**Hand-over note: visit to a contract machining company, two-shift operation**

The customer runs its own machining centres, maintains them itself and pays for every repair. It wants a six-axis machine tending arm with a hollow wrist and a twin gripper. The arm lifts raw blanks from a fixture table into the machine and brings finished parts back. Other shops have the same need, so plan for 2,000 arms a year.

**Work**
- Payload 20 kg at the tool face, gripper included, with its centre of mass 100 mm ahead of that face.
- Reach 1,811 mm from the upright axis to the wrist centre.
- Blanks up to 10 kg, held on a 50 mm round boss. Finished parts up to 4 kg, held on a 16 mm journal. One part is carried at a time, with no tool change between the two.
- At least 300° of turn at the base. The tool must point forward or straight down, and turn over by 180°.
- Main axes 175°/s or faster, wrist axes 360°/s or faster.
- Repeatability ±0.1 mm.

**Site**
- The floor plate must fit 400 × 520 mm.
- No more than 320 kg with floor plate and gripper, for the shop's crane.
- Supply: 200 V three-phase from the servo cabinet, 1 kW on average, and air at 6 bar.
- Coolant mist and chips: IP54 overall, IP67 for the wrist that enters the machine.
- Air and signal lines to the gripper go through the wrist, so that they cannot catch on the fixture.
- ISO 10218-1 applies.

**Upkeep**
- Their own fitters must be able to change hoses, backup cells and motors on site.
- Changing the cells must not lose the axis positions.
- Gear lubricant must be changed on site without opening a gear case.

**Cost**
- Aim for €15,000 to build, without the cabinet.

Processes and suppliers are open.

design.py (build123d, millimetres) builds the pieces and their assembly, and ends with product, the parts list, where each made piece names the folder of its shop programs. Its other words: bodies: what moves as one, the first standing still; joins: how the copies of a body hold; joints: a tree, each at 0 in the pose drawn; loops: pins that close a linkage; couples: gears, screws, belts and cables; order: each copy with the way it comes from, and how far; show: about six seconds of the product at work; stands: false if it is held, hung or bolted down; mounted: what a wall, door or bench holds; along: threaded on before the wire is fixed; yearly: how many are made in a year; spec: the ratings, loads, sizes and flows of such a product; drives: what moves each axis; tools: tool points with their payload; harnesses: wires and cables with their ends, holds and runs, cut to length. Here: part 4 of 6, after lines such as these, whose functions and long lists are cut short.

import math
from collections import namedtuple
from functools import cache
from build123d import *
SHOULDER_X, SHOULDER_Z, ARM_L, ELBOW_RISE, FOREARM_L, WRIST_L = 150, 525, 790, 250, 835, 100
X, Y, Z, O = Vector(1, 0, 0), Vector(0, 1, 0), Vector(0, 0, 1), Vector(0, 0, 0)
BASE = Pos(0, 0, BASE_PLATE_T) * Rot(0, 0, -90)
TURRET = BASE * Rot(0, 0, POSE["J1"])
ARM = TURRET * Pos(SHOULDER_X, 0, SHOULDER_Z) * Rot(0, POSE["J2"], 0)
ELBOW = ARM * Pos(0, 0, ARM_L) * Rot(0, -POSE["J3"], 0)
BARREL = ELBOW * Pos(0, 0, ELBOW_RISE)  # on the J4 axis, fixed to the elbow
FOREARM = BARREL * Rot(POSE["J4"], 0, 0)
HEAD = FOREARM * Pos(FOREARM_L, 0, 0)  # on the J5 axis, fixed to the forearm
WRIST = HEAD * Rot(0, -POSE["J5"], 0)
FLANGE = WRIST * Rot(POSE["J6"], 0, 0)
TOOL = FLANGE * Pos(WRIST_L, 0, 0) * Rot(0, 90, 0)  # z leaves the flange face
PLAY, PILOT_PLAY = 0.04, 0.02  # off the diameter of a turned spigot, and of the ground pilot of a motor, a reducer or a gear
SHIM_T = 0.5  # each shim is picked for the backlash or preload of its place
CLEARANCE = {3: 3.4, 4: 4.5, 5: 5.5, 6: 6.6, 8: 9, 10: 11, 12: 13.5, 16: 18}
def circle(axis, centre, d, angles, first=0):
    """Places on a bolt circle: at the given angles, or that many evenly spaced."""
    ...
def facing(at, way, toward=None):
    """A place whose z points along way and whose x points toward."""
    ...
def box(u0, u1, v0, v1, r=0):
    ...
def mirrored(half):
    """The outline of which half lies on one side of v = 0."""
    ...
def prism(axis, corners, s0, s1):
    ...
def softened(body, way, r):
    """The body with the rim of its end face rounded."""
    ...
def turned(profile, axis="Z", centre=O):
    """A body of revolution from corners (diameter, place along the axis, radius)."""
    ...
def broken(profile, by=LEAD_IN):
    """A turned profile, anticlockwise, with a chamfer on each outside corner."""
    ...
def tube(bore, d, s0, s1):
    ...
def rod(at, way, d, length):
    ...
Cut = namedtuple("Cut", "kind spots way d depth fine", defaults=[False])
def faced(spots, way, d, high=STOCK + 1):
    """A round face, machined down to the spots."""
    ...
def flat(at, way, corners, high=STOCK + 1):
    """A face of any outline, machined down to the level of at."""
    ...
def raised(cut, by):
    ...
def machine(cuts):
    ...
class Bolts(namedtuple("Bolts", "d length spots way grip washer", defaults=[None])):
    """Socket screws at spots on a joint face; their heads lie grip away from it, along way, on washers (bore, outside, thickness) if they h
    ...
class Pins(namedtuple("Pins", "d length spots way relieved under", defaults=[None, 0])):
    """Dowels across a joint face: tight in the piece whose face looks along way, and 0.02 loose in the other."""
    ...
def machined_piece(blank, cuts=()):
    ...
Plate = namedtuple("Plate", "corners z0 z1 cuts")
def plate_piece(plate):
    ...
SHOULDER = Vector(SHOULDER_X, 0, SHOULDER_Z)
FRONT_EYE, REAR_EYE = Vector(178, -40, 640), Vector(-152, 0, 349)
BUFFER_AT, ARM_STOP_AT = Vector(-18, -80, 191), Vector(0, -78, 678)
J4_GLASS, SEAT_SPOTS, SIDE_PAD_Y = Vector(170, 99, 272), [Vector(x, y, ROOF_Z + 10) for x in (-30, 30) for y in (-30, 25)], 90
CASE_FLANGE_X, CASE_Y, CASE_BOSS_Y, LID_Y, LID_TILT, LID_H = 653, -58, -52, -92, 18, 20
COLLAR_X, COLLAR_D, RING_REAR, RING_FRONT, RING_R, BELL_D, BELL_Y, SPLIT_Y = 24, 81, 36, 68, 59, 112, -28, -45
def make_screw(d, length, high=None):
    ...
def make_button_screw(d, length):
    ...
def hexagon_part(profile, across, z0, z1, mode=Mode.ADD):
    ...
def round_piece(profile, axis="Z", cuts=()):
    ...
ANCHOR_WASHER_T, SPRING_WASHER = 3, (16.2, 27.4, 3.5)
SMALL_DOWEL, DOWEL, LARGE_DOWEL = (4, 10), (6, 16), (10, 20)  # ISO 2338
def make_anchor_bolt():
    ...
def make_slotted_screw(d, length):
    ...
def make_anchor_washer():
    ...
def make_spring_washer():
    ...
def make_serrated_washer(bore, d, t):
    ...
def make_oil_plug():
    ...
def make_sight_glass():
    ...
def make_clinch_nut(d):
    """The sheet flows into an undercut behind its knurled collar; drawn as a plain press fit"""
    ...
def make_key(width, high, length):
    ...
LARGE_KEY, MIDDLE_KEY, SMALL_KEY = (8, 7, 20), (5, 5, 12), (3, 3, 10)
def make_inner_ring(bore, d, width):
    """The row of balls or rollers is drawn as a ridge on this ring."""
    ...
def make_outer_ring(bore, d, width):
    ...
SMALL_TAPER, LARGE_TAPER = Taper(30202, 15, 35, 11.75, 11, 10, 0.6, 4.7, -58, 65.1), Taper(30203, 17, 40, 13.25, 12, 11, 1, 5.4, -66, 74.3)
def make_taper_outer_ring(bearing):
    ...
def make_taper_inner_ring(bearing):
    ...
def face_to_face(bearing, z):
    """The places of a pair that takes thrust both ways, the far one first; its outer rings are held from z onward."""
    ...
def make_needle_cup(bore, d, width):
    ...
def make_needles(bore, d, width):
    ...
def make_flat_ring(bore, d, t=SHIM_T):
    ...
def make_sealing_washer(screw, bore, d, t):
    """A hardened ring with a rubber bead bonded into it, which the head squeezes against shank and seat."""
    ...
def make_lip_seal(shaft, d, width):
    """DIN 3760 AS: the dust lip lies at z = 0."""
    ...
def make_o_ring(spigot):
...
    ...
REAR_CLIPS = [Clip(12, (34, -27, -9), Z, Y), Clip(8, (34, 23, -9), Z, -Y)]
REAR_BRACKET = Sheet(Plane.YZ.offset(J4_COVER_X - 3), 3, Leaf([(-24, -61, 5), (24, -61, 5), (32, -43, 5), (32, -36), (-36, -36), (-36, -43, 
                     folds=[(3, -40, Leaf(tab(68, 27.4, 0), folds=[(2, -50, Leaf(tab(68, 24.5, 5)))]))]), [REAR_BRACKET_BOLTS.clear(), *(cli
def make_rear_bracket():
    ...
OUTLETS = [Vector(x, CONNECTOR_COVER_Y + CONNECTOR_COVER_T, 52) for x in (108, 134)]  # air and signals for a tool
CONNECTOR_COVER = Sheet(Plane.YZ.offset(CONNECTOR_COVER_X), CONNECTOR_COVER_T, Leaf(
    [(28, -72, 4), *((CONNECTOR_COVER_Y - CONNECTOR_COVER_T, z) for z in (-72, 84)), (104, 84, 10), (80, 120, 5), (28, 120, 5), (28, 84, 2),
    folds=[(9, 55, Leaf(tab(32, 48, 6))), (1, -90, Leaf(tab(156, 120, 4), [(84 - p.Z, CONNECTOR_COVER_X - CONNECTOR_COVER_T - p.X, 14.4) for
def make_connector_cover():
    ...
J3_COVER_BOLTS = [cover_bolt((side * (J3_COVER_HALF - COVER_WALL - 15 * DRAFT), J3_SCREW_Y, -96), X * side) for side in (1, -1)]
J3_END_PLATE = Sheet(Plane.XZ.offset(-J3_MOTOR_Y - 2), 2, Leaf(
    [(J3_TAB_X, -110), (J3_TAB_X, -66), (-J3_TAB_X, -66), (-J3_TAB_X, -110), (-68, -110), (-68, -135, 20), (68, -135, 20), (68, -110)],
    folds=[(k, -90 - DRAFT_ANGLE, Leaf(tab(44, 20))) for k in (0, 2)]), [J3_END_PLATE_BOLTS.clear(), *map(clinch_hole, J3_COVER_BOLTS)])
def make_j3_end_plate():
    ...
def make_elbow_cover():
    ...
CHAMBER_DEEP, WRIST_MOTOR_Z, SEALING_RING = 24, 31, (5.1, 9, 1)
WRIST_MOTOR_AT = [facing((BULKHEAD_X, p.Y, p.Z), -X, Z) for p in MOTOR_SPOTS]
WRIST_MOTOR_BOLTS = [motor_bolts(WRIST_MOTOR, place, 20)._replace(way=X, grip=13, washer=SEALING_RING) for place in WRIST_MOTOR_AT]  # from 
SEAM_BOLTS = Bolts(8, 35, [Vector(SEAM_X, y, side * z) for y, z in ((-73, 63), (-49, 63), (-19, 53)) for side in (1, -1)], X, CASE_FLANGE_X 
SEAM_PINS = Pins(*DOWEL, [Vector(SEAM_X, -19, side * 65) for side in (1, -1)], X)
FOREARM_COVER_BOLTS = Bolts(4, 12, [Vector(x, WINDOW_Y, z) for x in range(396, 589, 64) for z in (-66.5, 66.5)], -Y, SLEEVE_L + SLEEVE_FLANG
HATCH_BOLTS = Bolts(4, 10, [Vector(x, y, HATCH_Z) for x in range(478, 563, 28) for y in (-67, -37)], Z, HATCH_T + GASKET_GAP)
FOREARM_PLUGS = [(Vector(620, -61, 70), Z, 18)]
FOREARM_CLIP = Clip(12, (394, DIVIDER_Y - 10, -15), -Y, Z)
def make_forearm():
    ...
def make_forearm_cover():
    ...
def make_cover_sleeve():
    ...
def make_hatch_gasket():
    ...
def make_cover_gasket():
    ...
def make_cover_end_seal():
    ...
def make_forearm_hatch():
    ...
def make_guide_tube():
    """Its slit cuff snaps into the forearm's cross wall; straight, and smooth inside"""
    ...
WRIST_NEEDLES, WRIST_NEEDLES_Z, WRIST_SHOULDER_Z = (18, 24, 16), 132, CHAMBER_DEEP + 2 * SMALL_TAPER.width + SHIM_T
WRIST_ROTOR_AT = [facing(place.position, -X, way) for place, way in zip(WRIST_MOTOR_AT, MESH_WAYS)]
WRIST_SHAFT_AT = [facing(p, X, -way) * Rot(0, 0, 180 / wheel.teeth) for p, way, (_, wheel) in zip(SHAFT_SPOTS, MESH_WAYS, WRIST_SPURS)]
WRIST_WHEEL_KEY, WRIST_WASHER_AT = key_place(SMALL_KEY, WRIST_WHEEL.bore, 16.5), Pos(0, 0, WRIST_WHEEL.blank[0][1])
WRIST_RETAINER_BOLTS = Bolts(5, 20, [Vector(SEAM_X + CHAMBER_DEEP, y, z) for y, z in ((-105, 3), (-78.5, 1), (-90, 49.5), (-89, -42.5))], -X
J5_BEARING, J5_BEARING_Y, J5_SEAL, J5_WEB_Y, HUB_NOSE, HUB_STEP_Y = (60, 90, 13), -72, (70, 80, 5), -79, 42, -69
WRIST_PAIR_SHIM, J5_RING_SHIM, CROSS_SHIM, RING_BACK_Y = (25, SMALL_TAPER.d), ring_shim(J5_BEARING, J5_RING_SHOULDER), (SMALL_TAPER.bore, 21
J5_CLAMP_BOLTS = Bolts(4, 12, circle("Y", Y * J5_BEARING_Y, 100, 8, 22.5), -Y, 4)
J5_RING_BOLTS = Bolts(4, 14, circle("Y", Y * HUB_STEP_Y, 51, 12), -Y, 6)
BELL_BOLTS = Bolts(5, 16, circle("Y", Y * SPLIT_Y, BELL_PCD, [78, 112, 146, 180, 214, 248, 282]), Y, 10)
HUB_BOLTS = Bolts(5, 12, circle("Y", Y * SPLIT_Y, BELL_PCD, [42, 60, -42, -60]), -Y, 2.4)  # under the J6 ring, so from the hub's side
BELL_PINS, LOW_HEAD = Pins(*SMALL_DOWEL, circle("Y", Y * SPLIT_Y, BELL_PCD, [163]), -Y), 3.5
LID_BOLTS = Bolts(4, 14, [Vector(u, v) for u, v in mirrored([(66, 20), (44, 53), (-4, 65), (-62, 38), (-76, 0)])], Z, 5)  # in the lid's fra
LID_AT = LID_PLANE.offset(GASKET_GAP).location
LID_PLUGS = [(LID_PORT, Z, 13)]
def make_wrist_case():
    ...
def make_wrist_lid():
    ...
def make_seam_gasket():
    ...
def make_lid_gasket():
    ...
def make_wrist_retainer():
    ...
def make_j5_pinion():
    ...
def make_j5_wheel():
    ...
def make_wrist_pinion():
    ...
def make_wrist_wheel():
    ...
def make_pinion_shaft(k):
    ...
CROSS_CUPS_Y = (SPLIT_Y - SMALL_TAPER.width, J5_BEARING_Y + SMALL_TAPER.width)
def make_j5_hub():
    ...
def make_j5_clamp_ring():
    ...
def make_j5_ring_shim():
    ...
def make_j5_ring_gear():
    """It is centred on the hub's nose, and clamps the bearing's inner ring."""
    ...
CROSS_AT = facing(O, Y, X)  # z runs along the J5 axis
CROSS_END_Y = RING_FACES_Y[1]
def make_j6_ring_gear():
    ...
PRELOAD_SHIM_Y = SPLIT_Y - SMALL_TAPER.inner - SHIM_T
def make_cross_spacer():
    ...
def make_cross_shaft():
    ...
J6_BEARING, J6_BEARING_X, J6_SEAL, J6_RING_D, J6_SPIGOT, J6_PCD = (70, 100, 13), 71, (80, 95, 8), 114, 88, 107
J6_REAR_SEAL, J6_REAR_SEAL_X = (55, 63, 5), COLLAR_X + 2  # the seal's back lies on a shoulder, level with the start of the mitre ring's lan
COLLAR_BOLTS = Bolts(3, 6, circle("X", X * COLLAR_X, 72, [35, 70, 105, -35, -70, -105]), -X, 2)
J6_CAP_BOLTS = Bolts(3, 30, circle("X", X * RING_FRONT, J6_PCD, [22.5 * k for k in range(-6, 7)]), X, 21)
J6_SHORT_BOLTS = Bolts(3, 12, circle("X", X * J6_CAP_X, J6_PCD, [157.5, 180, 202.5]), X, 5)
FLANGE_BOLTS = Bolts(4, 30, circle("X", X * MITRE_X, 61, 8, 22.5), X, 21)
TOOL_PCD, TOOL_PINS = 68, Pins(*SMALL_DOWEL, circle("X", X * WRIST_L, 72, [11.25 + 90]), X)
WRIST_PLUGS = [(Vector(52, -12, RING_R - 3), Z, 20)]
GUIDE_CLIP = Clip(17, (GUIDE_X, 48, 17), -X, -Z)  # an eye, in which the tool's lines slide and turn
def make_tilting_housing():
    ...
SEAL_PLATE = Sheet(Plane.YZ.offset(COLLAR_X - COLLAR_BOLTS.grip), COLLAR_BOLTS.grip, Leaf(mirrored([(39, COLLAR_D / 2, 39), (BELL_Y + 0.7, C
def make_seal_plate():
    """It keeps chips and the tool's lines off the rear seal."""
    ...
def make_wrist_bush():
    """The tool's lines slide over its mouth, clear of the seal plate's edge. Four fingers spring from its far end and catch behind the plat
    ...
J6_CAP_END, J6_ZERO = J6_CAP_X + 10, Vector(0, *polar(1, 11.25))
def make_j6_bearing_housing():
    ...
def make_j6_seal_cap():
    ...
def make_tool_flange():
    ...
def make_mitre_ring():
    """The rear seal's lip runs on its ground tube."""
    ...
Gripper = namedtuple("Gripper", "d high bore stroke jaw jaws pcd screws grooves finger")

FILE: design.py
SMALL_GRIPPER = Gripper(70, 50, 50, 6, 14, (0, 180), 60, (50, 130, 230, 310), (30, 150, 210, 270, 330), (20, 24))
LARGE_GRIPPER = Gripper(104, 76, 80, 10, 18, (30, 150, 270), 92, (0, 90, 180, 315), (60, 120, 195, 215, 240, 340), (22, 17))
PLATE_Z, PLATE_Y, PLATE_HALF, SPACER_H = (-2, 14), (-179, 160), 54, 26
GRIPPER_AT = {SMALL_GRIPPER: Pos(0, -141, PLATE_Z[1] + SPACER_H), LARGE_GRIPPER: Pos(0, 105, PLATE_Z[1])}
TOOL_BOLTS = Bolts(5, 16, circle("Z", O, TOOL_PCD, 8), Z, 7)
GRIPPER_BOLTS = {gripper: Bolts(5, length, circle("Z", GRIPPER_AT[gripper].position, gripper.pcd, gripper.screws), -Z, length - 10) for gripper, length in ((SMALL_GRIPPER, 45), (LARGE_GRIPPER, 20))}
JAW_PROUD, FIN, JAW_PIN, JAW_TAP, FINGER_LIP = 4, 4, 5, 8.5, 2
CYLINDER_FLOOR, PISTON_T, DUCT_D, RISER_D, DUCT_DEEP = 4, 7, 2, 2.5, 6.5
FINGER_PLAY = 0.25  # a finger's slot is this much wider than its jaw
GRIPPER_PINS = {gripper: Pins(*SMALL_DOWEL, circle("Z", O, gripper.pcd, angles), Z) for gripper, angles in ((SMALL_GRIPPER, (0, 180)), (LARGE_GRIPPER, (135, 290)))}  # in their own frames
SPACER_PINS = Pins(*SMALL_DOWEL, circle("Z", Z * -SPACER_H, SMALL_GRIPPER.pcd, 2, 90), Z)
# Two hoses and a lead pass the plate's bore freely, and are clamped beyond it. They end in a double tee on a post and at the sensors' box, where the tool is unplugged.
PLATE_BORE, TOOL_CLIP = 46, Clip(8, (45, 13, PLATE_Z[1]), Z, -Y)
TEE_D, TEE_ARM, TEE_EYE, TEE_POST = 10, 18.5, Vector(7, -7), (25, 6)  # the post's height and stud
TEE_AT = [Vector(0, -42, PLATE_Z[1] + TEE_POST[0] + TEE_D * (k + 0.5)) for k in range(2)]
TEE_BOLT = Bolts(3, 25, [TEE_AT[0] + TEE_EYE - Z * TEE_D / 2], Z, 2 * TEE_D)
TEE_POST_AT, SENSOR_BOX_AT, SENSOR_BOX = TEE_BOLT.spots[0] - Z * TEE_POST[0], Vector(24, -74, PLATE_Z[1]), (18, 46, 14)
SENSOR_BOX_BOLTS = Bolts(3, 25, [SENSOR_BOX_AT + Y * v for v in (-19, 19)], Z, SENSOR_BOX[2])
BOX_SOCKET_H = 5
BOX_SOCKETS = {name: (Vector(0, v, SENSOR_BOX[2] / 2) + out * (SENSOR_BOX[0] / 2 + BOX_SOCKET_H), out) for name, v, out in (("lead", 0, X), ("Small", -8, -X), ("Large", 8, -X))}

TOOL_PLATE = Plate([(-20, PLATE_Y[0], 2), (20, PLATE_Y[0], 2), (40, -160, 2), (40, -100, 30), (PLATE_HALF, -60, 30), (PLATE_HALF, 134, 2), (28, PLATE_Y[1], 2), (-28, PLATE_Y[1], 2),
                    (-PLATE_HALF, 134, 2), (-PLATE_HALF, -60, 30), (-40, -100, 30), (-40, -160, 2)], *PLATE_Z, [
    Cut("seat", [Z * PLATE_Z[0]], -Z, J6_SEAL[0] + PLAY, -PLATE_Z[0]), Cut("bore", [O], -Z, PLATE_BORE, PLATE_Z[1] + 0.5),
    Cut("mouth", [O], -Z, PLATE_BORE, 1), Cut("mouth", [Z * PLATE_Z[1]], Z, PLATE_BORE, 1), TOOL_CLIP.bolts().tapped(), SENSOR_BOX_BOLTS.tapped(), Cut("tap", [TEE_POST_AT], Z, TEE_BOLT.d, TEE_POST[1] + 1),
    *(raised(pins.tight(), GRIPPER_AT[gripper].position) for gripper, pins in ((SMALL_GRIPPER, SPACER_PINS), (LARGE_GRIPPER, GRIPPER_PINS[LARGE_GRIPPER]))),
    TOOL_PINS._replace(spots=[Vector(-p.Z, p.Y, 0) for p in TOOL_PINS.spots], way=Z).loose(), Cut("drill", TOOL_BOLTS.spots, -Z, CLEARANCE[5], TOOL_BOLTS.grip),
    *(cut for bolts in GRIPPER_BOLTS.values() for cut in (bolts.sunk(bolts.heads()[0].Z - PLATE_Z[0]), bolts.clear()._replace(depth=10.5))), TOOL_BOLTS.sunk(7)])
GRIPPER_SPACER = Round("Z", broken(tube(30, SMALL_GRIPPER.d + 2, -SPACER_H, 0)), cuts=[Cut("drill", circle("Z", O, SMALL_GRIPPER.pcd, SMALL_GRIPPER.screws), Z, CLEARANCE[5], SPACER_H + 0.5),
                                                                                            GRIPPER_PINS[SMALL_GRIPPER].tight(), SPACER_PINS.loose()])


def make_tool_plate():
    return plate_piece(TOOL_PLATE)


def make_gripper_spacer():
    return turned_piece(GRIPPER_SPACER)


def make_valve_tee():
    """Two tees in one block. The check valve between the closing line and its outlets is drawn shut; its hand vent is sunk, so that nothing presses it by chance"""
    levels, wall, top = [Z * (TEE_D * k) for k in range(2)], TEE_ARM - 2, 1.5 * TEE_D
    passages = [(levels[0], X), *((p, out) for p in levels for out in (Y, -Y))]
    with BuildPart() as tee:
        add(softened(prism("Z", box(-14, wall, -wall, wall, 3), -TEE_D / 2, top), Z, 0.5))
        add([rod(p + out * (wall - 1), out, 8, 3) for p in levels for out in (X, Y, -Y)])
        machine([*(Cut("bore", [p + out * TEE_ARM for p in levels], out, HOSE_D, 13) for out in (X, Y, -Y)), *(Cut("bore", [p + out * TEE_ARM], out, 2.5, TEE_ARM) for p, out in passages),
                 Cut("bore", [TEE_EYE + Z * top], Z, 3.2, 2 * TEE_D), Cut("bore", [Vector(-8, 0, top)], Z, 5, 3)])
    return tee.part


def make_tee_post():
    (high, stud_l), d = TEE_POST, TEE_BOLT.d
    return machined_piece(hexagon_part(tube(0, d, -stud_l, 0), 5.5, 0, high), [Cut("bore", [Z * high], Z, d, stud_l + 1)])


def make_sensor_box():
    width, length, high = SENSOR_BOX
    with BuildPart() as body:
        add(softened(prism("Z", box(-width / 2, width / 2, -length / 2, length / 2, 3), 0, high), Z, 1))
        add([rod(p, -out, 8, BOX_SOCKET_H) for p, out in BOX_SOCKETS.values()])
        machine([raised(SENSOR_BOX_BOLTS.clear(), -SENSOR_BOX_AT)])
    return body.part


def wedge(gripper):
    """Where a jaw's pin lies in the piston's 45 degree slot at half stroke, and how far the fin reaches round it"""
    reach = gripper.stroke / 2 + 5
    return reach + 7, gripper.high - gripper.stroke - 8.5, reach


def finger_bolts(gripper):
    return Bolts(5, 16, [Vector(gripper.d / 2 - back, 0, gripper.high + JAW_PROUD) for back in (6, 18)], Z, 9)


def air_ports(gripper):
    """Opening and closing, on the side toward the flange."""
    way = Y if gripper is SMALL_GRIPPER else -Y
    return [(Vector(x, 0, z - GRIPPER_AT[gripper].position.Z) + way * (gripper.d / 2 - 2), way) for x, z in ((-7, 47.5), (7, 55.5))]


def cylinder_ends(gripper):
    """Floor and roof of the piston's room"""
    return CYLINDER_FLOOR, CYLINDER_FLOOR + PISTON_T + gripper.stroke


def air_ducts(gripper):
    """From each port through the wall to its end of the cylinder"""
    ducts = []
    for (port, out), z in zip(air_ports(gripper), cylinder_ends(gripper)):
        bend = port - out * DUCT_DEEP
        mouth = Vector(bend.X, bend.Y, z)
        ducts += [rod(port, -out, DUCT_D, DUCT_DEEP), rod(mouth, -out, DUCT_D, 10),
                  rod((bend.X, bend.Y, min(bend.Z, z) - RISER_D / 2), Z, RISER_D, abs(bend.Z - z) + RISER_D)]
    return ducts


def jaw_section(gripper, play=0):
    half, top = gripper.jaw / 2 + play, gripper.high
    side = [(half, wedge(gripper)[1] - 5 - play), (half, top - 6 - play), (half + 2.5, top - 6 - play), (half + 2.5, top - 3 + play), (half, top - 3 + play), (half, top + JAW_PROUD)]
    return [*side, *((-v, z) for v, z in reversed(side))]


SWITCH_DEEP, SWITCH_SCREW, SWITCH_L, SWITCH_LEAD = 5, 3, 20, 2.7


def switch_bar(gripper, z0, z1):
    """The section of a T-slot and of the sensor in it."""
    r = gripper.d / 2
    return prism("Z", mirrored([(r, 2, 0), (r - 1.5, 2, 0), (r - 1.5, 3, 0), (r - SWITCH_DEEP, 3, 0)]), z0, z1)


def switch_span(gripper):
    """The sensor lies beside the piston's magnet at half stroke"""
    middle = sum(cylinder_ends(gripper)) / 2
    return middle - SWITCH_L / 2, middle + SWITCH_L / 2


def switch_thread(gripper):
    return Cut("tap", [Vector(gripper.d / 2, 0, switch_span(gripper)[1] - 4)], X, SWITCH_SCREW, SWITCH_DEEP)


def lead_exit(gripper):
    return Vector(gripper.d / 2, 0, gripper.high - 22)


def make_gripper_switch(gripper):
    """Its lead runs on in the slot before it leaves."""
    z0, z1 = switch_span(gripper)
    bend = lead_exit(gripper) - X * SWITCH_LEAD
    with BuildPart() as sensor:
        add(switch_bar(gripper, z0, z1))
        with BuildLine():
            FilletPolyline((bend.X, 0, z1), bend, lead_exit(gripper), radius=2)
        with BuildSketch(Plane((bend.X, 0, z1))):
            Circle(SWITCH_LEAD / 2)
        sweep()
        machine([switch_thread(gripper)])
    return sensor.part


def make_set_screw(d, length):
    return hexagon_part([(0, -length), (0.75 * d, -length), (d, 0.12 * d - length), (d, 0), (0, 0)], d / 2, -d / 2, 0, Mode.SUBTRACT)  # ISO 4026


def make_gripper_body(gripper):
    (r, z, reach), (floor, roof) = wedge(gripper), cylinder_ends(gripper)
    slot = prism("X", jaw_section(gripper, 0.05), 0, gripper.d)
    with BuildPart() as body:
        add(turned(broken(tube(0, gripper.d, 0, gripper.high), 1)))
        add(turned([(0, floor), (gripper.bore, floor), (gripper.bore, roof), (12.1, roof), (12.1, z - reach - gripper.stroke / 2 - 0.5),
                    (2 * (r + reach + 1), z - reach - gripper.stroke / 2 - 0.5), (2 * (r + reach + 1), gripper.high - 3), (0, gripper.high - 3)]), mode=Mode.SUBTRACT)
        add([Rot(0, 0, a) * slot for a in gripper.jaws], mode=Mode.SUBTRACT)
        add([Rot(0, 0, a) * switch_bar(gripper, -1, gripper.high + 1) for a in gripper.grooves], mode=Mode.SUBTRACT)
        add(air_ducts(gripper), mode=Mode.SUBTRACT)
        machine([raised(GRIPPER_BOLTS[gripper].tapped(), -GRIPPER_AT[gripper].position), GRIPPER_PINS[gripper].loose(), *(cut for p, way in air_ports(gripper) for cut in (faced([p], way, 12), Cut("bore", [p], way, 5, 5)))])
    return body.part


def make_gripper_piston(gripper):
    r, z, reach = wedge(gripper)
    under = CYLINDER_FLOOR + gripper.stroke / 2
    with BuildSketch(Plane.XZ) as fin:
        Polygon(*(c[:2] for c in box(0, r + reach, z - reach, z + reach)), align=None)
        with Locations((r, z)):
            SlotCenterToCenter(1.5 * gripper.stroke, JAW_PIN + 0.06, rotation=-45, mode=Mode.SUBTRACT)
    with BuildPart() as piston:
        add(turned([(0, under), (gripper.bore - 0.1, under), (gripper.bore - 0.1, under + PISTON_T), (12, under + PISTON_T), (12, z + reach), (0, z + reach)]))
        for a in gripper.jaws:
            extrude(Rot(0, 0, a) * fin.sketch, FIN / 2, both=True)
    return piston.part


def make_gripper_jaw(gripper):
    r, z, reach = wedge(gripper)
    with BuildPart() as jaw:
        add(prism("X", jaw_section(gripper), r - 4, gripper.d / 2))
        add(prism("Y", box(0, r + reach + gripper.stroke / 2 + 0.5, z - 6, gripper.high - 3), -FIN / 2 - 0.1, FIN / 2 + 0.1), mode=Mode.SUBTRACT)
        add(rod((r, -FIN, z), Y, JAW_PIN, 2 * FIN))
        machine([Cut("bore", finger_bolts(gripper).spots, Z, 5, JAW_TAP)])
    return jaw.part


def finger(gripper):
    bolts, (width, high) = finger_bolts(gripper), gripper.finger
    nose, heel, foot, slot = gripper.d / 2 - 27, gripper.d / 2 + 1, gripper.high + JAW_PROUD, gripper.jaw + FINGER_PLAY
    return Plate(mirrored([(heel, width / 2, 2), (nose + 5, width / 2, 2), (nose, 4, 2)]), foot - FINGER_LIP, foot + high,
                 [bolts.sunk(high - bolts.grip), bolts.clear(), flat(Z * foot, -Z, box(nose - 8, heel + 8, -slot / 2, slot / 2, 6), FINGER_LIP)])


def make_small_finger():
    return plate_piece(finger(SMALL_GRIPPER))


def make_large_finger():
    return plate_piece(finger(LARGE_GRIPPER))


HOSE_D, FITTING_H = 4, 17
SWITCH_ANGLE = {SMALL_GRIPPER: 150, LARGE_GRIPPER: 240}


@cache
def make_push_in_fitting():
    return machined_piece(hexagon_part([(0, -4), (5, -4), (5, 0), (10, 0), (10, FITTING_H - 2), (8, FITTING_H - 2), (8, FITTING_H), (0, FITTING_H)], 10.2, 0, 4),
                          [Cut("bore", [Z * FITTING_H], Z, HOSE_D, 13), Cut("bore", [Z * 4], Z, 2.5, 9)])


@cache
def make_dowel(d, length):
    return round_piece(broken(tube(0, d, 0, length), 0.1 * d))


@cache
def make_diamond_pin(d, length, under):
    shank, head, lead = d + 0.02, d - under, 0.1 * d  # the shank is p6, tight in an H7 hole
    with BuildPart() as pin:
        add(turned([(0, 0), (d - 2 * lead, 0), (shank, lead), (shank, length / 2), (head, length / 2), (head, length - lead), (head - 2 * lead, length), (0, length)]))
        with BuildSketch(Plane.XY.offset(length / 2)):
            Circle(d)
            Polygon((0.4 * d, 0), (0, 0.8 * d), (-0.4 * d, 0), (0, -0.8 * d), align=None, mode=Mode.SUBTRACT)
        extrude(amount=length, mode=Mode.SUBTRACT)
    return pin.part


# ---------------------------------------------------------------- what goes where

PANEL = BASE * PANEL_AT
LID = FOREARM * LID_AT
MOTORS = {  # frame, size, place of the housing, place of the rotor
    "J1": (TURRET, LARGE_MOTOR, J1_MOTOR_AT, J1_ROTOR_AT), "J2": (TURRET, LARGE_MOTOR, J2_MOTOR_AT, J2_MOTOR_AT),
    "J3": (ELBOW, J3_MOTOR, J3_MOTOR_AT, J3_MOTOR_AT), "J4": (ELBOW, J4_MOTOR, J4_MOTOR_AT, J4_ROTOR_AT),
    "J5": (FOREARM, WRIST_MOTOR, WRIST_MOTOR_AT[0], WRIST_ROTOR_AT[0]), "J6": (FOREARM, WRIST_MOTOR, WRIST_MOTOR_AT[1], WRIST_ROTOR_AT[1])}
HOUSING = {axis: frame * place for axis, (frame, _, place, _) in MOTORS.items()}
ROTOR = {axis: frame * place for axis, (frame, _, _, place) in MOTORS.items()}
WASHER = {axis: ROTOR[axis] * washer_place(motor) for axis, (_, motor, _, _) in MOTORS.items()}
CENTRE_GEAR, J4_PINION_SHAFT, CROSS = TURRET * J1_WHEEL_AT, ELBOW * J4_SHAFT_AT, WRIST * CROSS_AT
WRIST_SHAFTS = [FOREARM * place for place in WRIST_SHAFT_AT]
GEAR_ENDS = [WASHER["J4"], CROSS * Pos(Z * CROSS_END_Y), *(shaft * WRIST_WASHER_AT for shaft in WRIST_SHAFTS)]
J4_SHAFT_WASHER = J4_PINION_SHAFT * J4_WASHER_AT
SMALL, LARGE = (TOOL * place for place in GRIPPER_AT.values())
JAWS = {gripper: [TOOL * place * Rot(0, 0, a) for a in gripper.jaws] for gripper, place in GRIPPER_AT.items()}
SWITCH_SCREWS = [TOOL * place * Rot(0, 0, SWITCH_ANGLE[gripper]) * facing(switch_thread(gripper).spots[0], X) for gripper, place in GRIPPER_AT.items()]
CLIPS = {  # by size, from the base outward
    "Large clip": [(PANEL, SHELF_CLIPS[1]), *((TURRET, clip) for clip in (*POST_CLIPS, DECK_CLIP)), *((ARM, clip) for clip in ARM_CLIPS), (ELBOW, ELBOW_CLIP), (ELBOW, PLATE_CLIP)],
    "Middle clip": [(PANEL, SHELF_CLIPS[0]), (TURRET, POCKET_CLIP)],
    "Small clip": [(BARREL, REAR_CLIPS[0]), (FOREARM, FOREARM_CLIP)], "Hose clip": [(BASE, BASE_CLIP), *((ARM, clip) for clip in ARM_HOSE_CLIPS), (BARREL, REAR_CLIPS[1]), (TOOL, TOOL_CLIP)],
    "Lead clip": [(ELBOW, LEAD_CLIP)], "Guide eye": [(WRIST, GUIDE_CLIP)]}
SCREWS = {  # ISO 4762, class 12.9, with thread locker, which also seals those that reach the oil; earth screws and those of ABS covers go in dry. The frames and patterns of each:
    "J1 carrier screw": [(BASE, J1_CARRIER_BOLTS)], "Pipe screw": [(BASE, PIPE_BOLTS)], "Panel screw": [(BASE, PANEL_BOLTS)],
    "Base cover screw": [(BASE, BASE_COVER_BOLTS)], "J1 stop screw": [(BASE, J1_STOP_BOLTS)], "J1 dog screw": [(TURRET, J1_DOG)],
    "Panel fitting screw": [(PANEL, CONNECTOR_BOLTS), (PANEL, BATTERY_BOLTS)],
    "Shelf screw": [(PANEL, SHELF_BOLTS)], "Earth screw": [*((PANEL, bolt) for bolt in EARTH_BOLTS), (BASE, BASE_EARTH_BOLT)], "Site earth screw": [(BASE, SITE_EARTH_BOLT)],
    "Standoff screw": [(PANEL, STANDOFF_BOLTS)], "Board screw": [(PANEL, BOARD_BOLTS)],
    "J1 case screw": [(TURRET, J1_CASE_BOLTS)], "J1 under screw": [(TURRET, J1_UNDER_BOLTS)], "J1 pinion screw": [(WASHER["J1"], end_bolt(8, 20))],
    "Turret motor screw": [(TURRET, J1_MOTOR_BOLTS), (TURRET, J2_MOTOR_BOLTS)], "Draw bolt": [(ROTOR["J2"], DRAW_BOLT), (ROTOR["J3"], DRAW_BOLT)],
    "J2 case screw": [(TURRET, J2_CASE_BOLTS)], "J2 carrier screw": [(ARM, J2_CARRIER_BOLTS)],
    "Bracket screw": [(TURRET, POST_BOLTS), (TURRET, END_PLATE_BOLTS), (TURRET, HOOD_BOLTS), (ELBOW, CONNECTOR_COVER_BOLTS), (TURRET, HOOD_REAR_BOLTS)],
    "Cover screw": [*((TURRET, bolt) for bolt in TURRET_COVER_BOLTS), *((ELBOW, bolts) for bolts in (*J3_COVER_BOLTS, J3_END_PLATE_BOLTS))],
    "Buffer screw": [(ARM, BUFFER_BOLT)], "Channel screw": [(ARM, bolts) for bolts in CHANNEL_BOLTS],
    "J3 case screw": [(ARM, J3_CASE_BOLTS)], "J3 carrier screw": [(ELBOW, J3_CARRIER_BOLTS)], "J3 motor screw": [(ELBOW, J3_MOTOR_BOLTS)],
    "J4 motor screw": [(ELBOW, J4_MOTOR_BOLTS)], "J4 plate screw": [(ELBOW, J4_PLATE_BOLTS)], "J4 cap screw": [(BARREL, J4_CAP_BOLTS)],
    "J4 cover screw": [(BARREL, J4_COVER_BOLTS)], "Rear bracket screw": [(BARREL, REAR_BRACKET_BOLTS)],
    "J4 retainer screw": [(ELBOW * Pos(J4_SHAFT), J4_RETAINER_BOLTS)], "Wrist retainer screw": [(FOREARM, WRIST_RETAINER_BOLTS)],
    "Gear end screw": [(frame, end_bolt(5, 12)) for frame in GEAR_ENDS], "J4 shaft screw": [(J4_SHAFT_WASHER, end_bolt(6, 16))],
    "J4 ring screw": [(FOREARM, J4_RING_BOLTS)], "Forearm screw": [(FOREARM, FOREARM_BOLTS)], "Seam screw": [(FOREARM, SEAM_BOLTS)],
    "Wrist motor screw": [(FOREARM, bolts) for bolts in WRIST_MOTOR_BOLTS], "Wrist pinion screw": [(WASHER[axis], end_bolt(3, 8)) for axis in ("J5", "J6")],
    "Forearm cover screw": [(FOREARM, FOREARM_COVER_BOLTS)], "Hatch screw": [(FOREARM, HATCH_BOLTS)], "Lid screw": [(LID, LID_BOLTS)],
    "J5 clamp screw": [(HEAD, J5_CLAMP_BOLTS)], "J5 ring screw": [(WRIST, J5_RING_BOLTS)], "Bell screw": [(WRIST, BELL_BOLTS)], "Seal plate screw": [(WRIST, COLLAR_BOLTS)],
    "J6 cap screw": [(WRIST, J6_CAP_BOLTS)], "J6 short screw": [(WRIST, J6_SHORT_BOLTS)], "Flange screw": [(FLANGE, FLANGE_BOLTS)],
    "Tool screw": [(TOOL, TOOL_BOLTS)], "Small gripper screw": [(TOOL, GRIPPER_BOLTS[SMALL_GRIPPER])], "Large gripper screw": [(TOOL, GRIPPER_BOLTS[LARGE_GRIPPER])],
    "Tool fitting screw": [(TOOL, TEE_BOLT), (TOOL, SENSOR_BOX_BOLTS)], "Finger screw": [(frame, finger_bolts(gripper)) for gripper, frames in JAWS.items() for frame in frames],
    "Clip screw": [(frame, clip.bolts()) for clips in CLIPS.values() for frame, clip in clips]}
WASHERS = {f"{name} washer": SCREWS[f"{name} screw"][0] for name in ("J1 case", "J2 carrier", "J3 carrier")}
DOWELS = {  # the frames and patterns of each, and the piece that it is tight in
    "Large dowel": [(BASE, BASE_PINS.round_one(), "Base plate")], "Base diamond pin": [(BASE, BASE_PINS.diamond_one(), "Base plate")],
    "Dowel": [(ELBOW, J4_PLATE_PINS, "Elbow housing"), (FOREARM, SEAM_PINS, "Forearm")],
    "Large diamond pin": [(BASE, J1_CARRIER_PINS, "Base"), (TURRET, J1_CASE_PINS, "Turret"), (ARM, J2_CARRIER_PINS, "Lower arm")],
    "Diamond pin": [(TURRET, J2_CASE_PINS, "Turret"), (ARM, J3_CASE_PINS, "Lower arm"), (ELBOW, J3_CARRIER_PINS, "Elbow housing")],
    "Small dowel": [(FOREARM, ROOT_PINS, "J4 spindle"), (WRIST, BELL_PINS, "Tilting housing")],
    "Tool dowel": [(FLANGE, TOOL_PINS, "Tool flange"), (SMALL, SPACER_PINS, "Tool plate"),
                   (SMALL, GRIPPER_PINS[SMALL_GRIPPER].round_one(), "Gripper spacer"), (LARGE, GRIPPER_PINS[LARGE_GRIPPER].round_one(), "Tool plate")],
    "Tool diamond pin": [(SMALL, GRIPPER_PINS[SMALL_GRIPPER].diamond_one(), "Gripper spacer"), (LARGE, GRIPPER_PINS[LARGE_GRIPPER].diamond_one(), "Tool plate")]}
DOWEL_COPIES = [(f"{name}-{n}", *rest) for name, sets in DOWELS.items() for n, rest in enumerate((entry for entry in sets for _ in entry[1].spots), 1)]
PLUGS = [(frame, at, way) for frame, places in ((TURRET, TURRET_PLUGS), (ARM, [*ARM_PLUGS, (HUB_PORT, -Y, 0)]), (ELBOW, ELBOW_PLUGS), (FOREARM, FOREARM_PLUGS), (LID, LID_PLUGS), (WRIST, WRIST_PLUGS), (BASE, BASE_PLUGS))
         for at, way, _ in places]
J4_PINION_BEARINGS = [J4_PINION_SHAFT * place for place in face_to_face(LARGE_TAPER, 0)]
FIXED_BEARINGS = [shaft * place for shaft in WRIST_SHAFTS for place in face_to_face(SMALL_TAPER, CHAMBER_DEEP)]
CROSS_BEARINGS = [CROSS * facing(Z * y, way) for y, way in zip(CROSS_CUPS_Y, (Z, -Z))]  # back to back
CLINCHED = [(TURRET, TURRET_COVER_BOLTS[2]), *((ELBOW, bolt) for bolt in J3_COVER_BOLTS)]
CLIP_NUTS = [(name, frame, sheet, clip) for name, frame, sheet, pair in (("Cable shelf", PANEL, CABLE_SHELF, SHELF_CLIPS), ("Cable post", TURRET, CABLE_POST, POST_CLIPS),
                                                                        ("Rear bracket", BARREL, REAR_BRACKET, REAR_CLIPS)) for clip in pair]
AIR_PORTS = [PANEL * Pos(AIR_AT), ELBOW * facing(OUTLETS[0], Y)]
SIGNAL_SOCKETS = [PANEL * Pos(CAMERA_AT), ELBOW * facing(OUTLETS[1], Y)]


def screws(name, make=make_screw):
    return [frame * facing(p, bolts.way) * make(bolts.d, bolts.length) for frame, bolts in SCREWS[name] for p in bolts.heads()]


def washers(frame, bolts):
    return [frame * facing(p, bolts.way) * make_flat_ring(*bolts.washer) for p in bolts.seats()]


def dowels(name):
    return [frame * facing(p - pins.way * pins.length / 2, pins.way, pins.relieved)
            * (make_dowel(pins.d, pins.length) if pins.relieved is None else make_diamond_pin(pins.d, pins.length, pins.under))
            for frame, pins, _ in DOWELS[name] for p in pins.spots]


def clips(name):
    return [frame * clip.place() * make_p_clip(clip.d) for frame, clip in CLIPS[name]]


def each(places, piece, offset=Location()):
    return [place * offset * piece for place in places]


def of(frames, *axes):
    return [frames[axis] for axis in axes]


if __name__ == "__main__":
    assembly = Compound(children=[
        BASE * make_base_plate(),  # Base plate-1
        BASE * make_base(),  # Base-1
        *each([BASE * Pos(p) for p in ANCHORS.heads()], make_anchor_washer()),  # Anchor washer
        *each([BASE * Pos(p + Z * ANCHOR_WASHER_T) for p in ANCHORS.heads()], make_spring_washer()),  # Anchor spring washer
        *each([BASE * Pos(p + Z * (ANCHOR_WASHER_T + SPRING_WASHER[2])) for p in ANCHORS.heads()], make_anchor_bolt()),  # Anchor bolt
        BASE * make_base_gasket(),  # Base gasket-1
        BASE * make_base_cover(),  # Base cover-1
        BASE * J1_STOP_AT * make_j1_stop(),  # J1 stop-1
        BASE * make_panel_gasket(),  # Panel gasket-1
        PANEL * make_connector_panel(),  # Connector panel-1
        PANEL * Pos(CONNECTOR_AT) * make_base_connector(),  # Base connector-1
        PANEL * Pos(BATTERY_AT) * make_battery_box(),  # Battery box-1

        PANEL * Pos(BATTERY_AT) * make_battery_lid(),  # Battery lid-1
        *each([PANEL * Pos(p) for p in BATTERY_LID_BOLTS.heads()], make_slotted_screw(*BATTERY_LID_BOLTS[:2])),  # Battery lid screw
        *each([PANEL * Pos(BATTERY_AT) * (Pos(u, v, 8 - CELL_L) if u * v > 0 else facing((u, v, 8), -Z)) for u, v in CELL_PLACES], make_cell()),  # Backup cell
        PANEL * make_cable_shelf(),  # Cable shelf-1
        *each([PANEL * Pos(p) for p in BOARD_BOLTS.spots], make_standoff()),  # Standoff
        PANEL * facing(BOARD_AT - Z * (PANEL_T + STANDOFF_H), -Z, -X) * make_backup_board(),  # Backup board-1
        *each(AIR_PORTS, make_air_port()),  # Air port
        *each(SIGNAL_SOCKETS, make_signal_socket()),  # Signal socket
        *each([place * Pos(Z * -t) for places in (AIR_PORTS, SIGNAL_SOCKETS) for place, t in zip(places, (PANEL_T, CONNECTOR_COVER.t))], make_panel_nut()),  # Panel nut

        BASE * make_j1_reducer_carrier(),  # J1 reducer carrier-1
        TURRET * make_j1_reducer_case(),  # J1 reducer case-1
        CENTRE_GEAR * make_j1_reducer_input(),  # J1 reducer input-1
        TURRET * Pos(Z * J1_SEAL_Z) * make_o_ring(J1_SPIGOT),  # J1 O-ring-1
        BASE * make_cable_pipe(),  # Cable pipe-1
        BASE * Pos(Z * PIPE_SEAL_Z) * make_o_ring(PIPE_SPIGOT),  # Pipe O-ring-1
        TURRET * facing(Z * LIP_SEAL_Z, -Z) * make_lip_seal(*PIPE_SEAL),  # Pipe seal-1
        CENTRE_GEAR * make_j1_centre_wheel(),  # J1 centre wheel-1
        ROTOR["J1"] * make_j1_pinion(),  # J1 pinion-1
        WASHER["J1"] * make_end_washer(8),  # Large end washer-1
        TURRET * Pos(Z * CENTRE_BEARING_Z) * make_outer_ring(*CENTRE_BEARING),  # Centre bearing outer-1
        TURRET * Pos(Z * CENTRE_BEARING_Z) * make_inner_ring(*CENTRE_BEARING),  # Centre bearing inner-1
        TURRET * make_turret(),  # Turret-1
        *each([TURRET * Pos(FRONT_EYE) * Rot(0, 0, -50), TURRET * Pos(REAR_EYE)], make_eye_bolt()),  # Eye bolt
        TURRET * make_pipe_plug(),  # Pipe plug-1
        TURRET * make_cable_post(),  # Cable post-1
        TURRET * make_cable_hood(),  # Cable hood-1
        TURRET * make_turret_end_plate(),  # Turret end plate-1
        TURRET * make_turret_cover(),  # Turret cover-1

        *each(of(HOUSING, "J1", "J2"), make_motor_housing(LARGE_MOTOR)),  # Large motor housing
        *each(of(HOUSING, "J1", "J2"), make_motor_stator(LARGE_MOTOR)),  # Large motor stator
        *each(of(HOUSING, "J1", "J2"), make_motor_brake(LARGE_MOTOR)),  # Large motor brake
        *each(of(HOUSING, "J1", "J2"), make_motor_cap(LARGE_MOTOR)),  # Large motor encoder
        *each(of(HOUSING, "J1", "J2"), make_coder_board(LARGE_MOTOR)),  # Large motor encoder board
        *each(of(ROTOR, "J1", "J2"), make_motor_rotor(LARGE_MOTOR)),  # Large motor rotor
        HOUSING["J3"] * make_motor_housing(J3_MOTOR),  # J3 motor housing-1
        HOUSING["J3"] * make_motor_stator(J3_MOTOR),  # J3 motor stator-1
        HOUSING["J3"] * make_motor_brake(J3_MOTOR),  # J3 motor brake-1
        HOUSING["J3"] * make_motor_cap(J3_MOTOR),  # J3 motor encoder-1
        HOUSING["J3"] * make_coder_board(J3_MOTOR),  # J3 motor encoder board-1
        ROTOR["J3"] * make_motor_rotor(J3_MOTOR),  # J3 motor rotor-1
        HOUSING["J4"] * make_motor_housing(J4_MOTOR),  # J4 motor housing-1
        HOUSING["J4"] * make_motor_stator(J4_MOTOR),  # J4 motor stator-1
        HOUSING["J4"] * make_motor_brake(J4_MOTOR),  # J4 motor brake-1
        HOUSING["J4"] * make_motor_cap(J4_MOTOR),  # J4 motor encoder-1
        HOUSING["J4"] * make_coder_board(J4_MOTOR),  # J4 motor encoder board-1
        ROTOR["J4"] * make_motor_rotor(J4_MOTOR),  # J4 motor rotor-1
        *each(of(HOUSING, "J5", "J6"), make_motor_housing(WRIST_MOTOR)),  # Wrist motor housing
        *each(of(HOUSING, "J5", "J6"), make_motor_stator(WRIST_MOTOR)),  # Wrist motor stator
        *each(of(HOUSING, "J5", "J6"), make_motor_brake(WRIST_MOTOR)),  # Wrist motor brake
        *each(of(HOUSING, "J5", "J6"), make_motor_cap(WRIST_MOTOR)),  # Wrist motor encoder
        *each(of(HOUSING, "J5", "J6"), make_coder_board(WRIST_MOTOR)),  # Wrist motor encoder board
        *each(of(ROTOR, "J5", "J6"), make_motor_rotor(WRIST_MOTOR)),  # Wrist motor rotor
        *each(of(HOUSING, "J1", "J2", "J3"), make_o_ring(LARGE_MOTOR.pilot), Pos(Z * PILOT_SEAL_Z)),  # Large motor O-ring
        *each(of(HOUSING, "J4"), make_o_ring(J4_MOTOR.pilot), Pos(Z * PILOT_SEAL_Z)),  # J4 motor O-ring
        *each(of(HOUSING, "J5", "J6"), make_o_ring(WRIST_MOTOR.pilot), Pos(Z * PILOT_SEAL_Z)),  # Wrist motor O-ring
        *each([*(place * motor_key_place(LARGE_MOTOR) for place in of(ROTOR, "J1", "J2", "J3")), CENTRE_GEAR * J1_WHEEL_KEY], make_key(*LARGE_KEY)),  # Large key
        *each([ROTOR["J4"] * motor_key_place(J4_MOTOR), J4_PINION_SHAFT * J4_WHEEL_KEY], make_key(*MIDDLE_KEY)),  # Middle key
        *each([*(place * motor_key_place(WRIST_MOTOR) for place in of(ROTOR, "J5", "J6")), *(place * WRIST_WHEEL_KEY for place in WRIST_SHAFTS)], make_key(*SMALL_KEY)),  # Small key

        TURRET * make_j2_reducer_case(),  # J2 reducer case-1
        ARM * make_j2_reducer_carrier(),  # J2 reducer carrier-1
        ROTOR["J2"] * make_input_gear(),  # J2 reducer input-1
        TURRET * facing(SHOULDER + Y * J2_SEAL_Y, Y) * make_o_ring(J2_SPIGOT),  # J2 O-ring-1
        ARM * facing(Y * (J2_CARRIER_Y + FACE_RING_IN), Y) * make_o_ring(J2_FACE_RING),  # J2 face O-ring-1
        ARM * make_lower_arm(),  # Lower arm-1
        ARM * facing(BUFFER_AT, Y) * make_buffer(),  # Buffer-1
        ARM * make_arm_channel(),  # Arm channel-1
        ARM * make_j3_reducer_case(),  # J3 reducer case-1
        ELBOW * make_j3_reducer_carrier(),  # J3 reducer carrier-1
        ROTOR["J3"] * make_input_gear(),  # J3 reducer input-1
        ARM * facing((0, J3_SEAL_Y, ARM_L), Y) * make_o_ring(J3_SPIGOT),  # J3 O-ring-1
        ELBOW * facing(Y * (J3_CARRIER_Y - FACE_RING_IN), Y) * make_o_ring(J3_FACE_RING),  # J3 face O-ring-1
        ELBOW * facing(Y * (J3_CARRIER_Y - FACE_RING_IN), Y) * make_o_ring(J3_OUTER_RING),  # J3 outer O-ring-1

        ELBOW * make_elbow_housing(),  # Elbow housing-1
        ELBOW * make_j3_end_plate(),  # J3 end plate-1
        ELBOW * make_elbow_cover(),  # Elbow cover-1
        ELBOW * make_connector_cover(),  # Connector cover-1
        ELBOW * make_j4_motor_plate(),  # J4 motor plate-1
        ELBOW * facing(J4_GLASS, Y) * make_sight_glass(),  # Sight glass-1
        ROTOR["J4"] * make_j4_pinion(),  # J4 pinion-1
        J4_PINION_SHAFT * make_j4_wheel(),  # J4 wheel-1
        *each(GEAR_ENDS, make_end_washer(5)),  # Middle end washer
        J4_PINION_SHAFT * make_j4_hypoid_pinion(),  # J4 hypoid pinion-1
        *each(J4_PINION_BEARINGS, make_taper_outer_ring(LARGE_TAPER)),  # J4 pinion bearing outer
        *each(J4_PINION_BEARINGS, make_taper_inner_ring(LARGE_TAPER)),  # J4 pinion bearing inner
        J4_PINION_SHAFT * Pos(Z * J4_NEEDLES_Z) * make_needle_cup(*J4_NEEDLES),  # J4 needle bearing outer-1
        J4_PINION_SHAFT * Pos(Z * J4_NEEDLES_Z) * make_needles(*J4_NEEDLES),  # J4 needle bearing inner-1
        J4_PINION_SHAFT * Pos(Z * (J4_SHOULDER_Z - SHIM_T)) * make_flat_ring(*J4_PAIR_SHIM),  # J4 pinion shim-1
        J4_SHAFT_WASHER * make_end_washer(6),  # J4 end washer-1
        FOREARM * facing(X * J4_BEARING_X, -X) * make_j4_ring_shim(),  # J4 ring shim-1
        ELBOW * Pos(J4_SHAFT) * make_j4_retainer(),  # J4 retainer-1
        FOREARM * make_j4_ring_gear(),  # J4 ring gear-1
        FOREARM * make_j4_spindle(),  # J4 spindle-1
        FOREARM * facing(X * ROOT_GROOVES[0][1], X) * make_o_ring(ROOT_GROOVES[0][0]),  # Forearm outer O-ring-1
        FOREARM * facing(X * ROOT_GROOVES[1][1], X) * make_o_ring(ROOT_GROOVES[1][0]),  # Forearm inner O-ring-1
        BARREL * facing(X * J4_BEARING_X, X) * make_outer_ring(*J4_BEARING),  # J4 bearing outer-1
        BARREL * facing(X * J4_BEARING_X, X) * make_inner_ring(*J4_BEARING),  # J4 bearing inner-1
        BARREL * make_j4_seal_cap(),  # J4 seal cap-1
        BARREL * facing(X * J4_SEAL_X, -X) * make_lip_seal(*J4_FRONT_SEAL),  # J4 front seal-1
        BARREL * make_j4_rear_cover(),  # J4 rear cover-1
        BARREL * facing(X * J4_COVER_X, X) * make_lip_seal(*J4_REAR_SEAL),  # J4 rear seal-1
        BARREL * facing(X * J4_REAR_O_RING_X, X) * make_o_ring(J4_REAR_SPIGOT),  # J4 O-ring-1
        BARREL * make_rear_bracket(),  # Rear bracket-1

        FOREARM * make_forearm(),  # Forearm-1
        FOREARM * make_forearm_cover(),  # Forearm cover-1
        *each([FOREARM * facing(p, -Y) for p in FOREARM_COVER_BOLTS.seats()], make_cover_sleeve()),  # Cover sleeve
        FOREARM * make_forearm_hatch(),  # Forearm hatch-1
        FOREARM * make_hatch_gasket(),  # Hatch gasket-1
        FOREARM * make_cover_gasket(),  # Cover gasket-1
        FOREARM * make_cover_end_seal(),  # Cover end seal-1
        FOREARM * make_guide_tube(),  # Guide tube-1
        FOREARM * make_seam_gasket(),  # Seam gasket-1
        FOREARM * make_wrist_case(),  # Wrist case-1
        LID * make_lid_gasket(),  # Lid gasket-1
        LID * make_wrist_lid(),  # Wrist lid-1
        ROTOR["J5"] * make_j5_pinion(),  # J5 pinion-1
        ROTOR["J6"] * make_wrist_pinion(),  # Wrist pinion-1
        *each(of(WASHER, "J5", "J6"), make_end_washer(3)),  # Small end washer
        WRIST_SHAFTS[0] * make_j5_wheel(),  # J5 wheel-1
        WRIST_SHAFTS[1] * make_wrist_wheel(),  # Wrist wheel-1
        WRIST_SHAFTS[0] * make_pinion_shaft(0),  # J5 hypoid pinion-1
        WRIST_SHAFTS[1] * make_pinion_shaft(1),  # J6 hypoid pinion-1
        *each(FIXED_BEARINGS, make_taper_outer_ring(SMALL_TAPER)),  # Fixed bearing outer
        *each(FIXED_BEARINGS, make_taper_inner_ring(SMALL_TAPER)),  # Fixed bearing inner
        *each(WRIST_SHAFTS, make_flat_ring(*WRIST_PAIR_SHIM), Pos(Z * (WRIST_SHOULDER_Z - SHIM_T))),  # Wrist pinion shim
        *each(WRIST_SHAFTS, make_needle_cup(*WRIST_NEEDLES), Pos(Z * WRIST_NEEDLES_Z)),  # Free bearing outer
        *each(WRIST_SHAFTS, make_needles(*WRIST_NEEDLES), Pos(Z * WRIST_NEEDLES_Z)),  # Free bearing inner
        *(ring for bolts in WRIST_MOTOR_BOLTS for ring in washers(FOREARM, bolts)),  # Sealing ring
        FOREARM * make_wrist_retainer(),  # Wrist retainer-1
        HEAD * facing(Y * J5_BEARING_Y, Y) * make_outer_ring(*J5_BEARING),  # J5 bearing outer-1
        HEAD * facing(Y * J5_BEARING_Y, Y) * make_inner_ring(*J5_BEARING),  # J5 bearing inner-1
        HEAD * make_j5_clamp_ring(),  # J5 clamp ring-1
        HEAD * facing(Y * (CASE_BOSS_Y + 0.4), -Y) * make_lip_seal(*J5_SEAL),  # J5 seal-1
        WRIST * make_j5_hub(),  # J5 hub-1
        WRIST * make_j5_ring_gear(),  # J5 ring gear-1
        WRIST * facing(Y * J5_BEARING_Y, -Y) * make_j5_ring_shim(),  # J5 ring shim-1
        *each(CROSS_BEARINGS, make_taper_outer_ring(SMALL_TAPER)),  # Cross bearing outer
        *each(CROSS_BEARINGS, make_taper_inner_ring(SMALL_TAPER)),  # Cross bearing inner
        *each([CROSS * Pos(Z * y) for y in (SPLIT_Y, RING_BACK_Y, PRELOAD_SHIM_Y)], make_flat_ring(*CROSS_SHIM)),  # Cross shim
        CROSS * make_cross_shaft(),  # Cross shaft-1
        CROSS * make_cross_spacer(),  # Cross spacer-1
        CROSS * make_j6_ring_gear(),  # J6 ring gear-1
        WRIST * make_tilting_housing(),  # Tilting housing-1
        *each([WRIST * facing(p, HUB_BOLTS.way) for p in HUB_BOLTS.heads()], make_screw(HUB_BOLTS.d, HUB_BOLTS.length, LOW_HEAD)),  # Hub screw
        WRIST * make_j6_bearing_housing(),  # J6 bearing housing-1
        WRIST * facing(X * J6_BEARING_X, X) * make_outer_ring(*J6_BEARING),  # J6 bearing outer-1
        WRIST * facing(X * J6_BEARING_X, X) * make_inner_ring(*J6_BEARING),  # J6 bearing inner-1
        WRIST * make_j6_seal_cap(),  # J6 seal cap-1
        WRIST * facing(X * J6_CAP_END, -X) * make_lip_seal(*J6_SEAL),  # J6 seal-1
        FLANGE * make_mitre_ring(),  # Mitre ring-1
        WRIST * facing(X * J6_REAR_SEAL_X, X) * make_lip_seal(*J6_REAR_SEAL),  # J6 rear seal-1
        WRIST * make_seal_plate(),  # Seal plate-1
        WRIST * Pos(SEAL_PLATE.plane.origin) * make_wrist_bush(),  # Wrist bush-1
        FLANGE * make_tool_flange(),  # Tool flange-1

        TOOL * make_tool_plate(),  # Tool plate-1
        TOOL * Pos(TEE_POST_AT) * make_tee_post(),  # Tee post-1
        TOOL * Pos(TEE_AT[0]) * make_valve_tee(),  # Valve tee-1
        TOOL * Pos(SENSOR_BOX_AT) * make_sensor_box(),  # Sensor box-1
        SMALL * make_gripper_spacer(),  # Gripper spacer-1
        SMALL * make_gripper_body(SMALL_GRIPPER),  # Small gripper body-1
        SMALL * make_gripper_piston(SMALL_GRIPPER),  # Small gripper piston-1
        *each(JAWS[SMALL_GRIPPER], make_gripper_jaw(SMALL_GRIPPER)),  # Small gripper jaw
        *each(JAWS[SMALL_GRIPPER], make_small_finger()),  # Small finger
        SMALL * Rot(0, 0, SWITCH_ANGLE[SMALL_GRIPPER]) * make_gripper_switch(SMALL_GRIPPER),  # Small gripper sensor-1
        LARGE * make_gripper_body(LARGE_GRIPPER),  # Large gripper body-1
        LARGE * make_gripper_piston(LARGE_GRIPPER),  # Large gripper piston-1
        *each(JAWS[LARGE_GRIPPER], make_gripper_jaw(LARGE_GRIPPER)),  # Large gripper jaw
        *each(JAWS[LARGE_GRIPPER], make_large_finger()),  # Large finger
        LARGE * Rot(0, 0, SWITCH_ANGLE[LARGE_GRIPPER]) * make_gripper_switch(LARGE_GRIPPER),  # Large gripper sensor-1
        *each(SWITCH_SCREWS, make_set_screw(SWITCH_SCREW, SWITCH_DEEP)),  # Sensor screw
        *each([TOOL * place * facing(p, way) for gripper, place in GRIPPER_AT.items() for p, way in air_ports(gripper)], make_push_in_fitting()),  # Push-in fitting

        *each([frame * facing(at, way) for frame, at, way in PLUGS], make_oil_plug()),  # Oil plug
        *each([frame * facing(bolt.spots[0] - bolt.way * J3_END_PLATE.t, bolt.way) for frame, bolt in CLINCHED], make_clinch_nut(5)),  # Clinch nut
        *each([frame * clip.place() * Pos(Z * -sheet.t) for _, frame, sheet, clip in CLIP_NUTS], make_clinch_nut(6)),  # Clip nut
        *each([TURRET * facing(p + X * POST_T, -X) for p in HOOD_REAR_BOLTS.spots], make_clinch_nut(6)),  # Hood nut
        *clips("Large clip"),  # Large clip
        *clips("Middle clip"),  # Middle clip
        *clips("Small clip"),  # Small clip
        *clips("Hose clip"),  # Hose clip
        *clips("Lead clip"),  # Lead clip
        *clips("Guide eye"),  # Guide eye
        *dowels("Large dowel"),  # Large dowel
        *dowels("Base diamond pin"),  # Base diamond pin
        *dowels("Dowel"),  # Dowel
        *dowels("Large diamond pin"),  # Large diamond pin
        *dowels("Diamond pin"),  # Diamond pin
        *dowels("Small dowel"),  # Small dowel
        *dowels("Tool dowel"),  # Tool dowel
        *dowels("Tool diamond pin"),  # Tool diamond pin
        *washers(*WASHERS["J1 case washer"]),  # J1 case washer
        *washers(*WASHERS["J2 carrier washer"]),  # J2 carrier washer
        *each([ELBOW * facing(p, Y) for p in J3_CARRIER_BOLTS.seats()], make_sealing_washer(J3_CARRIER_BOLTS.d, *J3_CARRIER_BOLTS.washer)),  # J3 carrier washer
        *screws("Base cover screw"),  # Base cover screw
        *screws("J1 stop screw"),  # J1 stop screw
        *screws("J1 dog screw"),  # J1 dog screw
        *screws("J1 carrier screw"),  # J1 carrier screw
        *screws("Pipe screw"),  # Pipe screw
        *screws("Panel screw"),  # Panel screw
        *screws("Panel fitting screw"),  # Panel fitting screw
        *screws("Shelf screw"),  # Shelf screw
        *each([frame * facing(bolt.spots[0], bolt.way) for frame, bolt in SCREWS["Earth screw"]], make_serrated_washer(*EARTH_WASHER)),  # Earth washer
        *screws("Earth screw"),  # Earth screw
        BASE * facing(SITE_EARTH_BOLT.spots[0], -X) * make_serrated_washer(*SITE_EARTH_WASHER),  # Site earth washer-1
        *screws("Site earth screw"),  # Site earth screw
        *screws("Standoff screw"),  # Standoff screw
        *screws("Board screw"),  # Board screw
        *screws("J1 case screw"),  # J1 case screw
        *screws("J1 under screw"),  # J1 under screw
        *screws("J1 pinion screw"),  # J1 pinion screw
        *screws("Turret motor screw"),  # Turret motor screw
        *screws("Draw bolt"),  # Draw bolt
        *screws("J2 case screw"),  # J2 case screw
        *screws("J2 carrier screw"),  # J2 carrier screw
        *screws("Bracket screw"),  # Bracket screw
        *screws("Cover screw"),  # Cover screw
        *screws("Buffer screw"),  # Buffer screw
        *screws("Channel screw"),  # Channel screw
        *screws("J3 case screw"),  # J3 case screw
        *screws("J3 carrier screw"),  # J3 carrier screw
        *screws("J3 motor screw"),  # J3 motor screw
        *screws("J4 motor screw"),  # J4 motor screw
        *screws("J4 plate screw"),  # J4 plate screw
        *screws("J4 cap screw"),  # J4 cap screw
        *screws("J4 cover screw"),  # J4 cover screw
        *screws("Rear bracket screw"),  # Rear bracket screw
        *screws("J4 retainer screw"),  # J4 retainer screw
        *screws("Wrist retainer screw"),  # Wrist retainer screw
        *screws("Gear end screw"),  # Gear end screw
        *screws("J4 shaft screw"),  # J4 shaft screw
        *screws("J4 ring screw"),  # J4 ring screw
        *screws("Forearm screw"),  # Forearm screw
        *screws("Seam screw"),  # Seam screw
        *screws("Wrist motor screw"),  # Wrist motor screw
        *screws("Wrist pinion screw"),  # Wrist pinion screw
        *screws("Forearm cover screw"),  # Forearm cover screw
        *screws("Hatch screw", make_button_screw),  # Hatch screw
        *screws("Lid screw"),  # Lid screw
        *screws("J5 clamp screw"),  # J5 clamp screw
        *screws("J5 ring screw"),  # J5 ring screw
        *screws("Bell screw"),  # Bell screw
        *screws("Seal plate screw"),  # Seal plate screw
        *screws("J6 cap screw"),  # J6 cap screw
        *screws("J6 short screw"),  # J6 short screw
        *screws("Flange screw"),  # Flange screw
        *screws("Tool screw"),  # Tool screw
        *screws("Small gripper screw"),  # Small gripper screw
        *screws("Large gripper screw"),  # Large gripper screw
        *screws("Tool fitting screw"),  # Tool fitting screw
        *screws("Finger screw"),  # Finger screw
        *screws("Clip screw"),  # Clip screw
    ])


# ---------------------------------------------------------------- wiring

def at(frame, p):
    return [round(v, 4) for v in (frame * Pos(Vector(p))).position]


def way(frame, direction):
    return [round(v, 7) for v in (frame * Pos(Vector(direction))).position - frame.position]


def led(frame, *points):
    return [at(frame, p) for p in points]


MOTOR_NAME = {"J1": ("Large", 1), "J2": ("Large", 2), "J3": ("J3", 1), "J4": ("J4", 1), "J5": ("Wrist", 1), "J6": ("Wrist", 2)}
CLIP_COPIES = [(f"{name}-{n}", frame, clip) for name, same in CLIPS.items() for n, (frame, clip) in enumerate(same, 1)]


def motor_copies(axis, *parts):
    name, n = MOTOR_NAME[axis]
    return [f"{name} motor {part}-{n}" for part in parts or ("housing", "stator", "brake", "encoder", "encoder board")]


def held(clip):
    copy, frame = next((copy, frame) for copy, frame, other in CLIP_COPIES if other is clip)
    return {"by": copy, "at": at(frame, clip.centre()), "along": way(frame * clip.place(), Y), "after": copy}


def plugged(name):
    x, y, _ = PLUG_HOLES[name]
    return {"by": "Pipe plug-1", "at": at(TURRET, PIPE_PLUG.plane.origin + Vector(x, y, PIPE_PLUG.t / 2)), "along": way(TURRET, Z)}


def end(on, by, frame, p, out, **more):
    return {"on": on, "by": by, "at": at(frame, p), "out": way(frame, out), **more}


def earth_end(screw, frame, bolt, out):
    return end(screw, f"ring M{bolt.d}", frame, bolt.heads()[0] - bolt.way * LUG_T, out, row=way(frame, bolt.way))


def insert_end(k, pins, pitch=5):
    """Crimp contacts in a module of the base's connector, four to a row."""
    centre, rows = CONNECTOR_AT + Vector(INSERT_U[k], 0, INSERT_BACK), math.ceil(pins / 4)
    return end("Base connector-1", "ferrule", PANEL, centre, -Z, pins={str(n + 1): at(PANEL, centre + Vector(n % 4 - 1.5, n // 4 - (rows - 1) / 2) * pitch) for n in range(pins)})

def motor_ends(axis, power_exit=None, coder_exit=None, brake_exit=None):
    frame, motor, _, _ = MOTORS[axis]
    housing, cap = motor_copies(axis, "housing", "encoder")
    if motor is WRIST_MOTOR:
        return {f"{axis} {kind}": end(cap, by, HOUSING[axis], p, Z, keyed=f"coded {axis}")
                for kind, by, p in (("power", "M12 power 6", power_socket(motor)), ("coder", "M8 8", coder_socket(motor)))}
    brake = {f"{axis} brake": end(housing, "M12 4", HOUSING[axis], BRAKE_SOCKET, Y, exit=way(frame, brake_exit), keyed=f"coded {axis}")} if motor is LARGE_MOTOR else {}
    return {**brake, f"{axis} power": end(housing, "M23 6" if motor is LARGE_MOTOR else "M17 6", HOUSING[axis], power_socket(motor), Y, exit=way(frame, power_exit), keyed=f"coded {axis}"),
            f"{axis} coder": end(cap, "M12 8", HOUSING[axis], coder_socket(motor), Y, exit=way(frame, coder_exit), keyed=f"coded {axis}")}
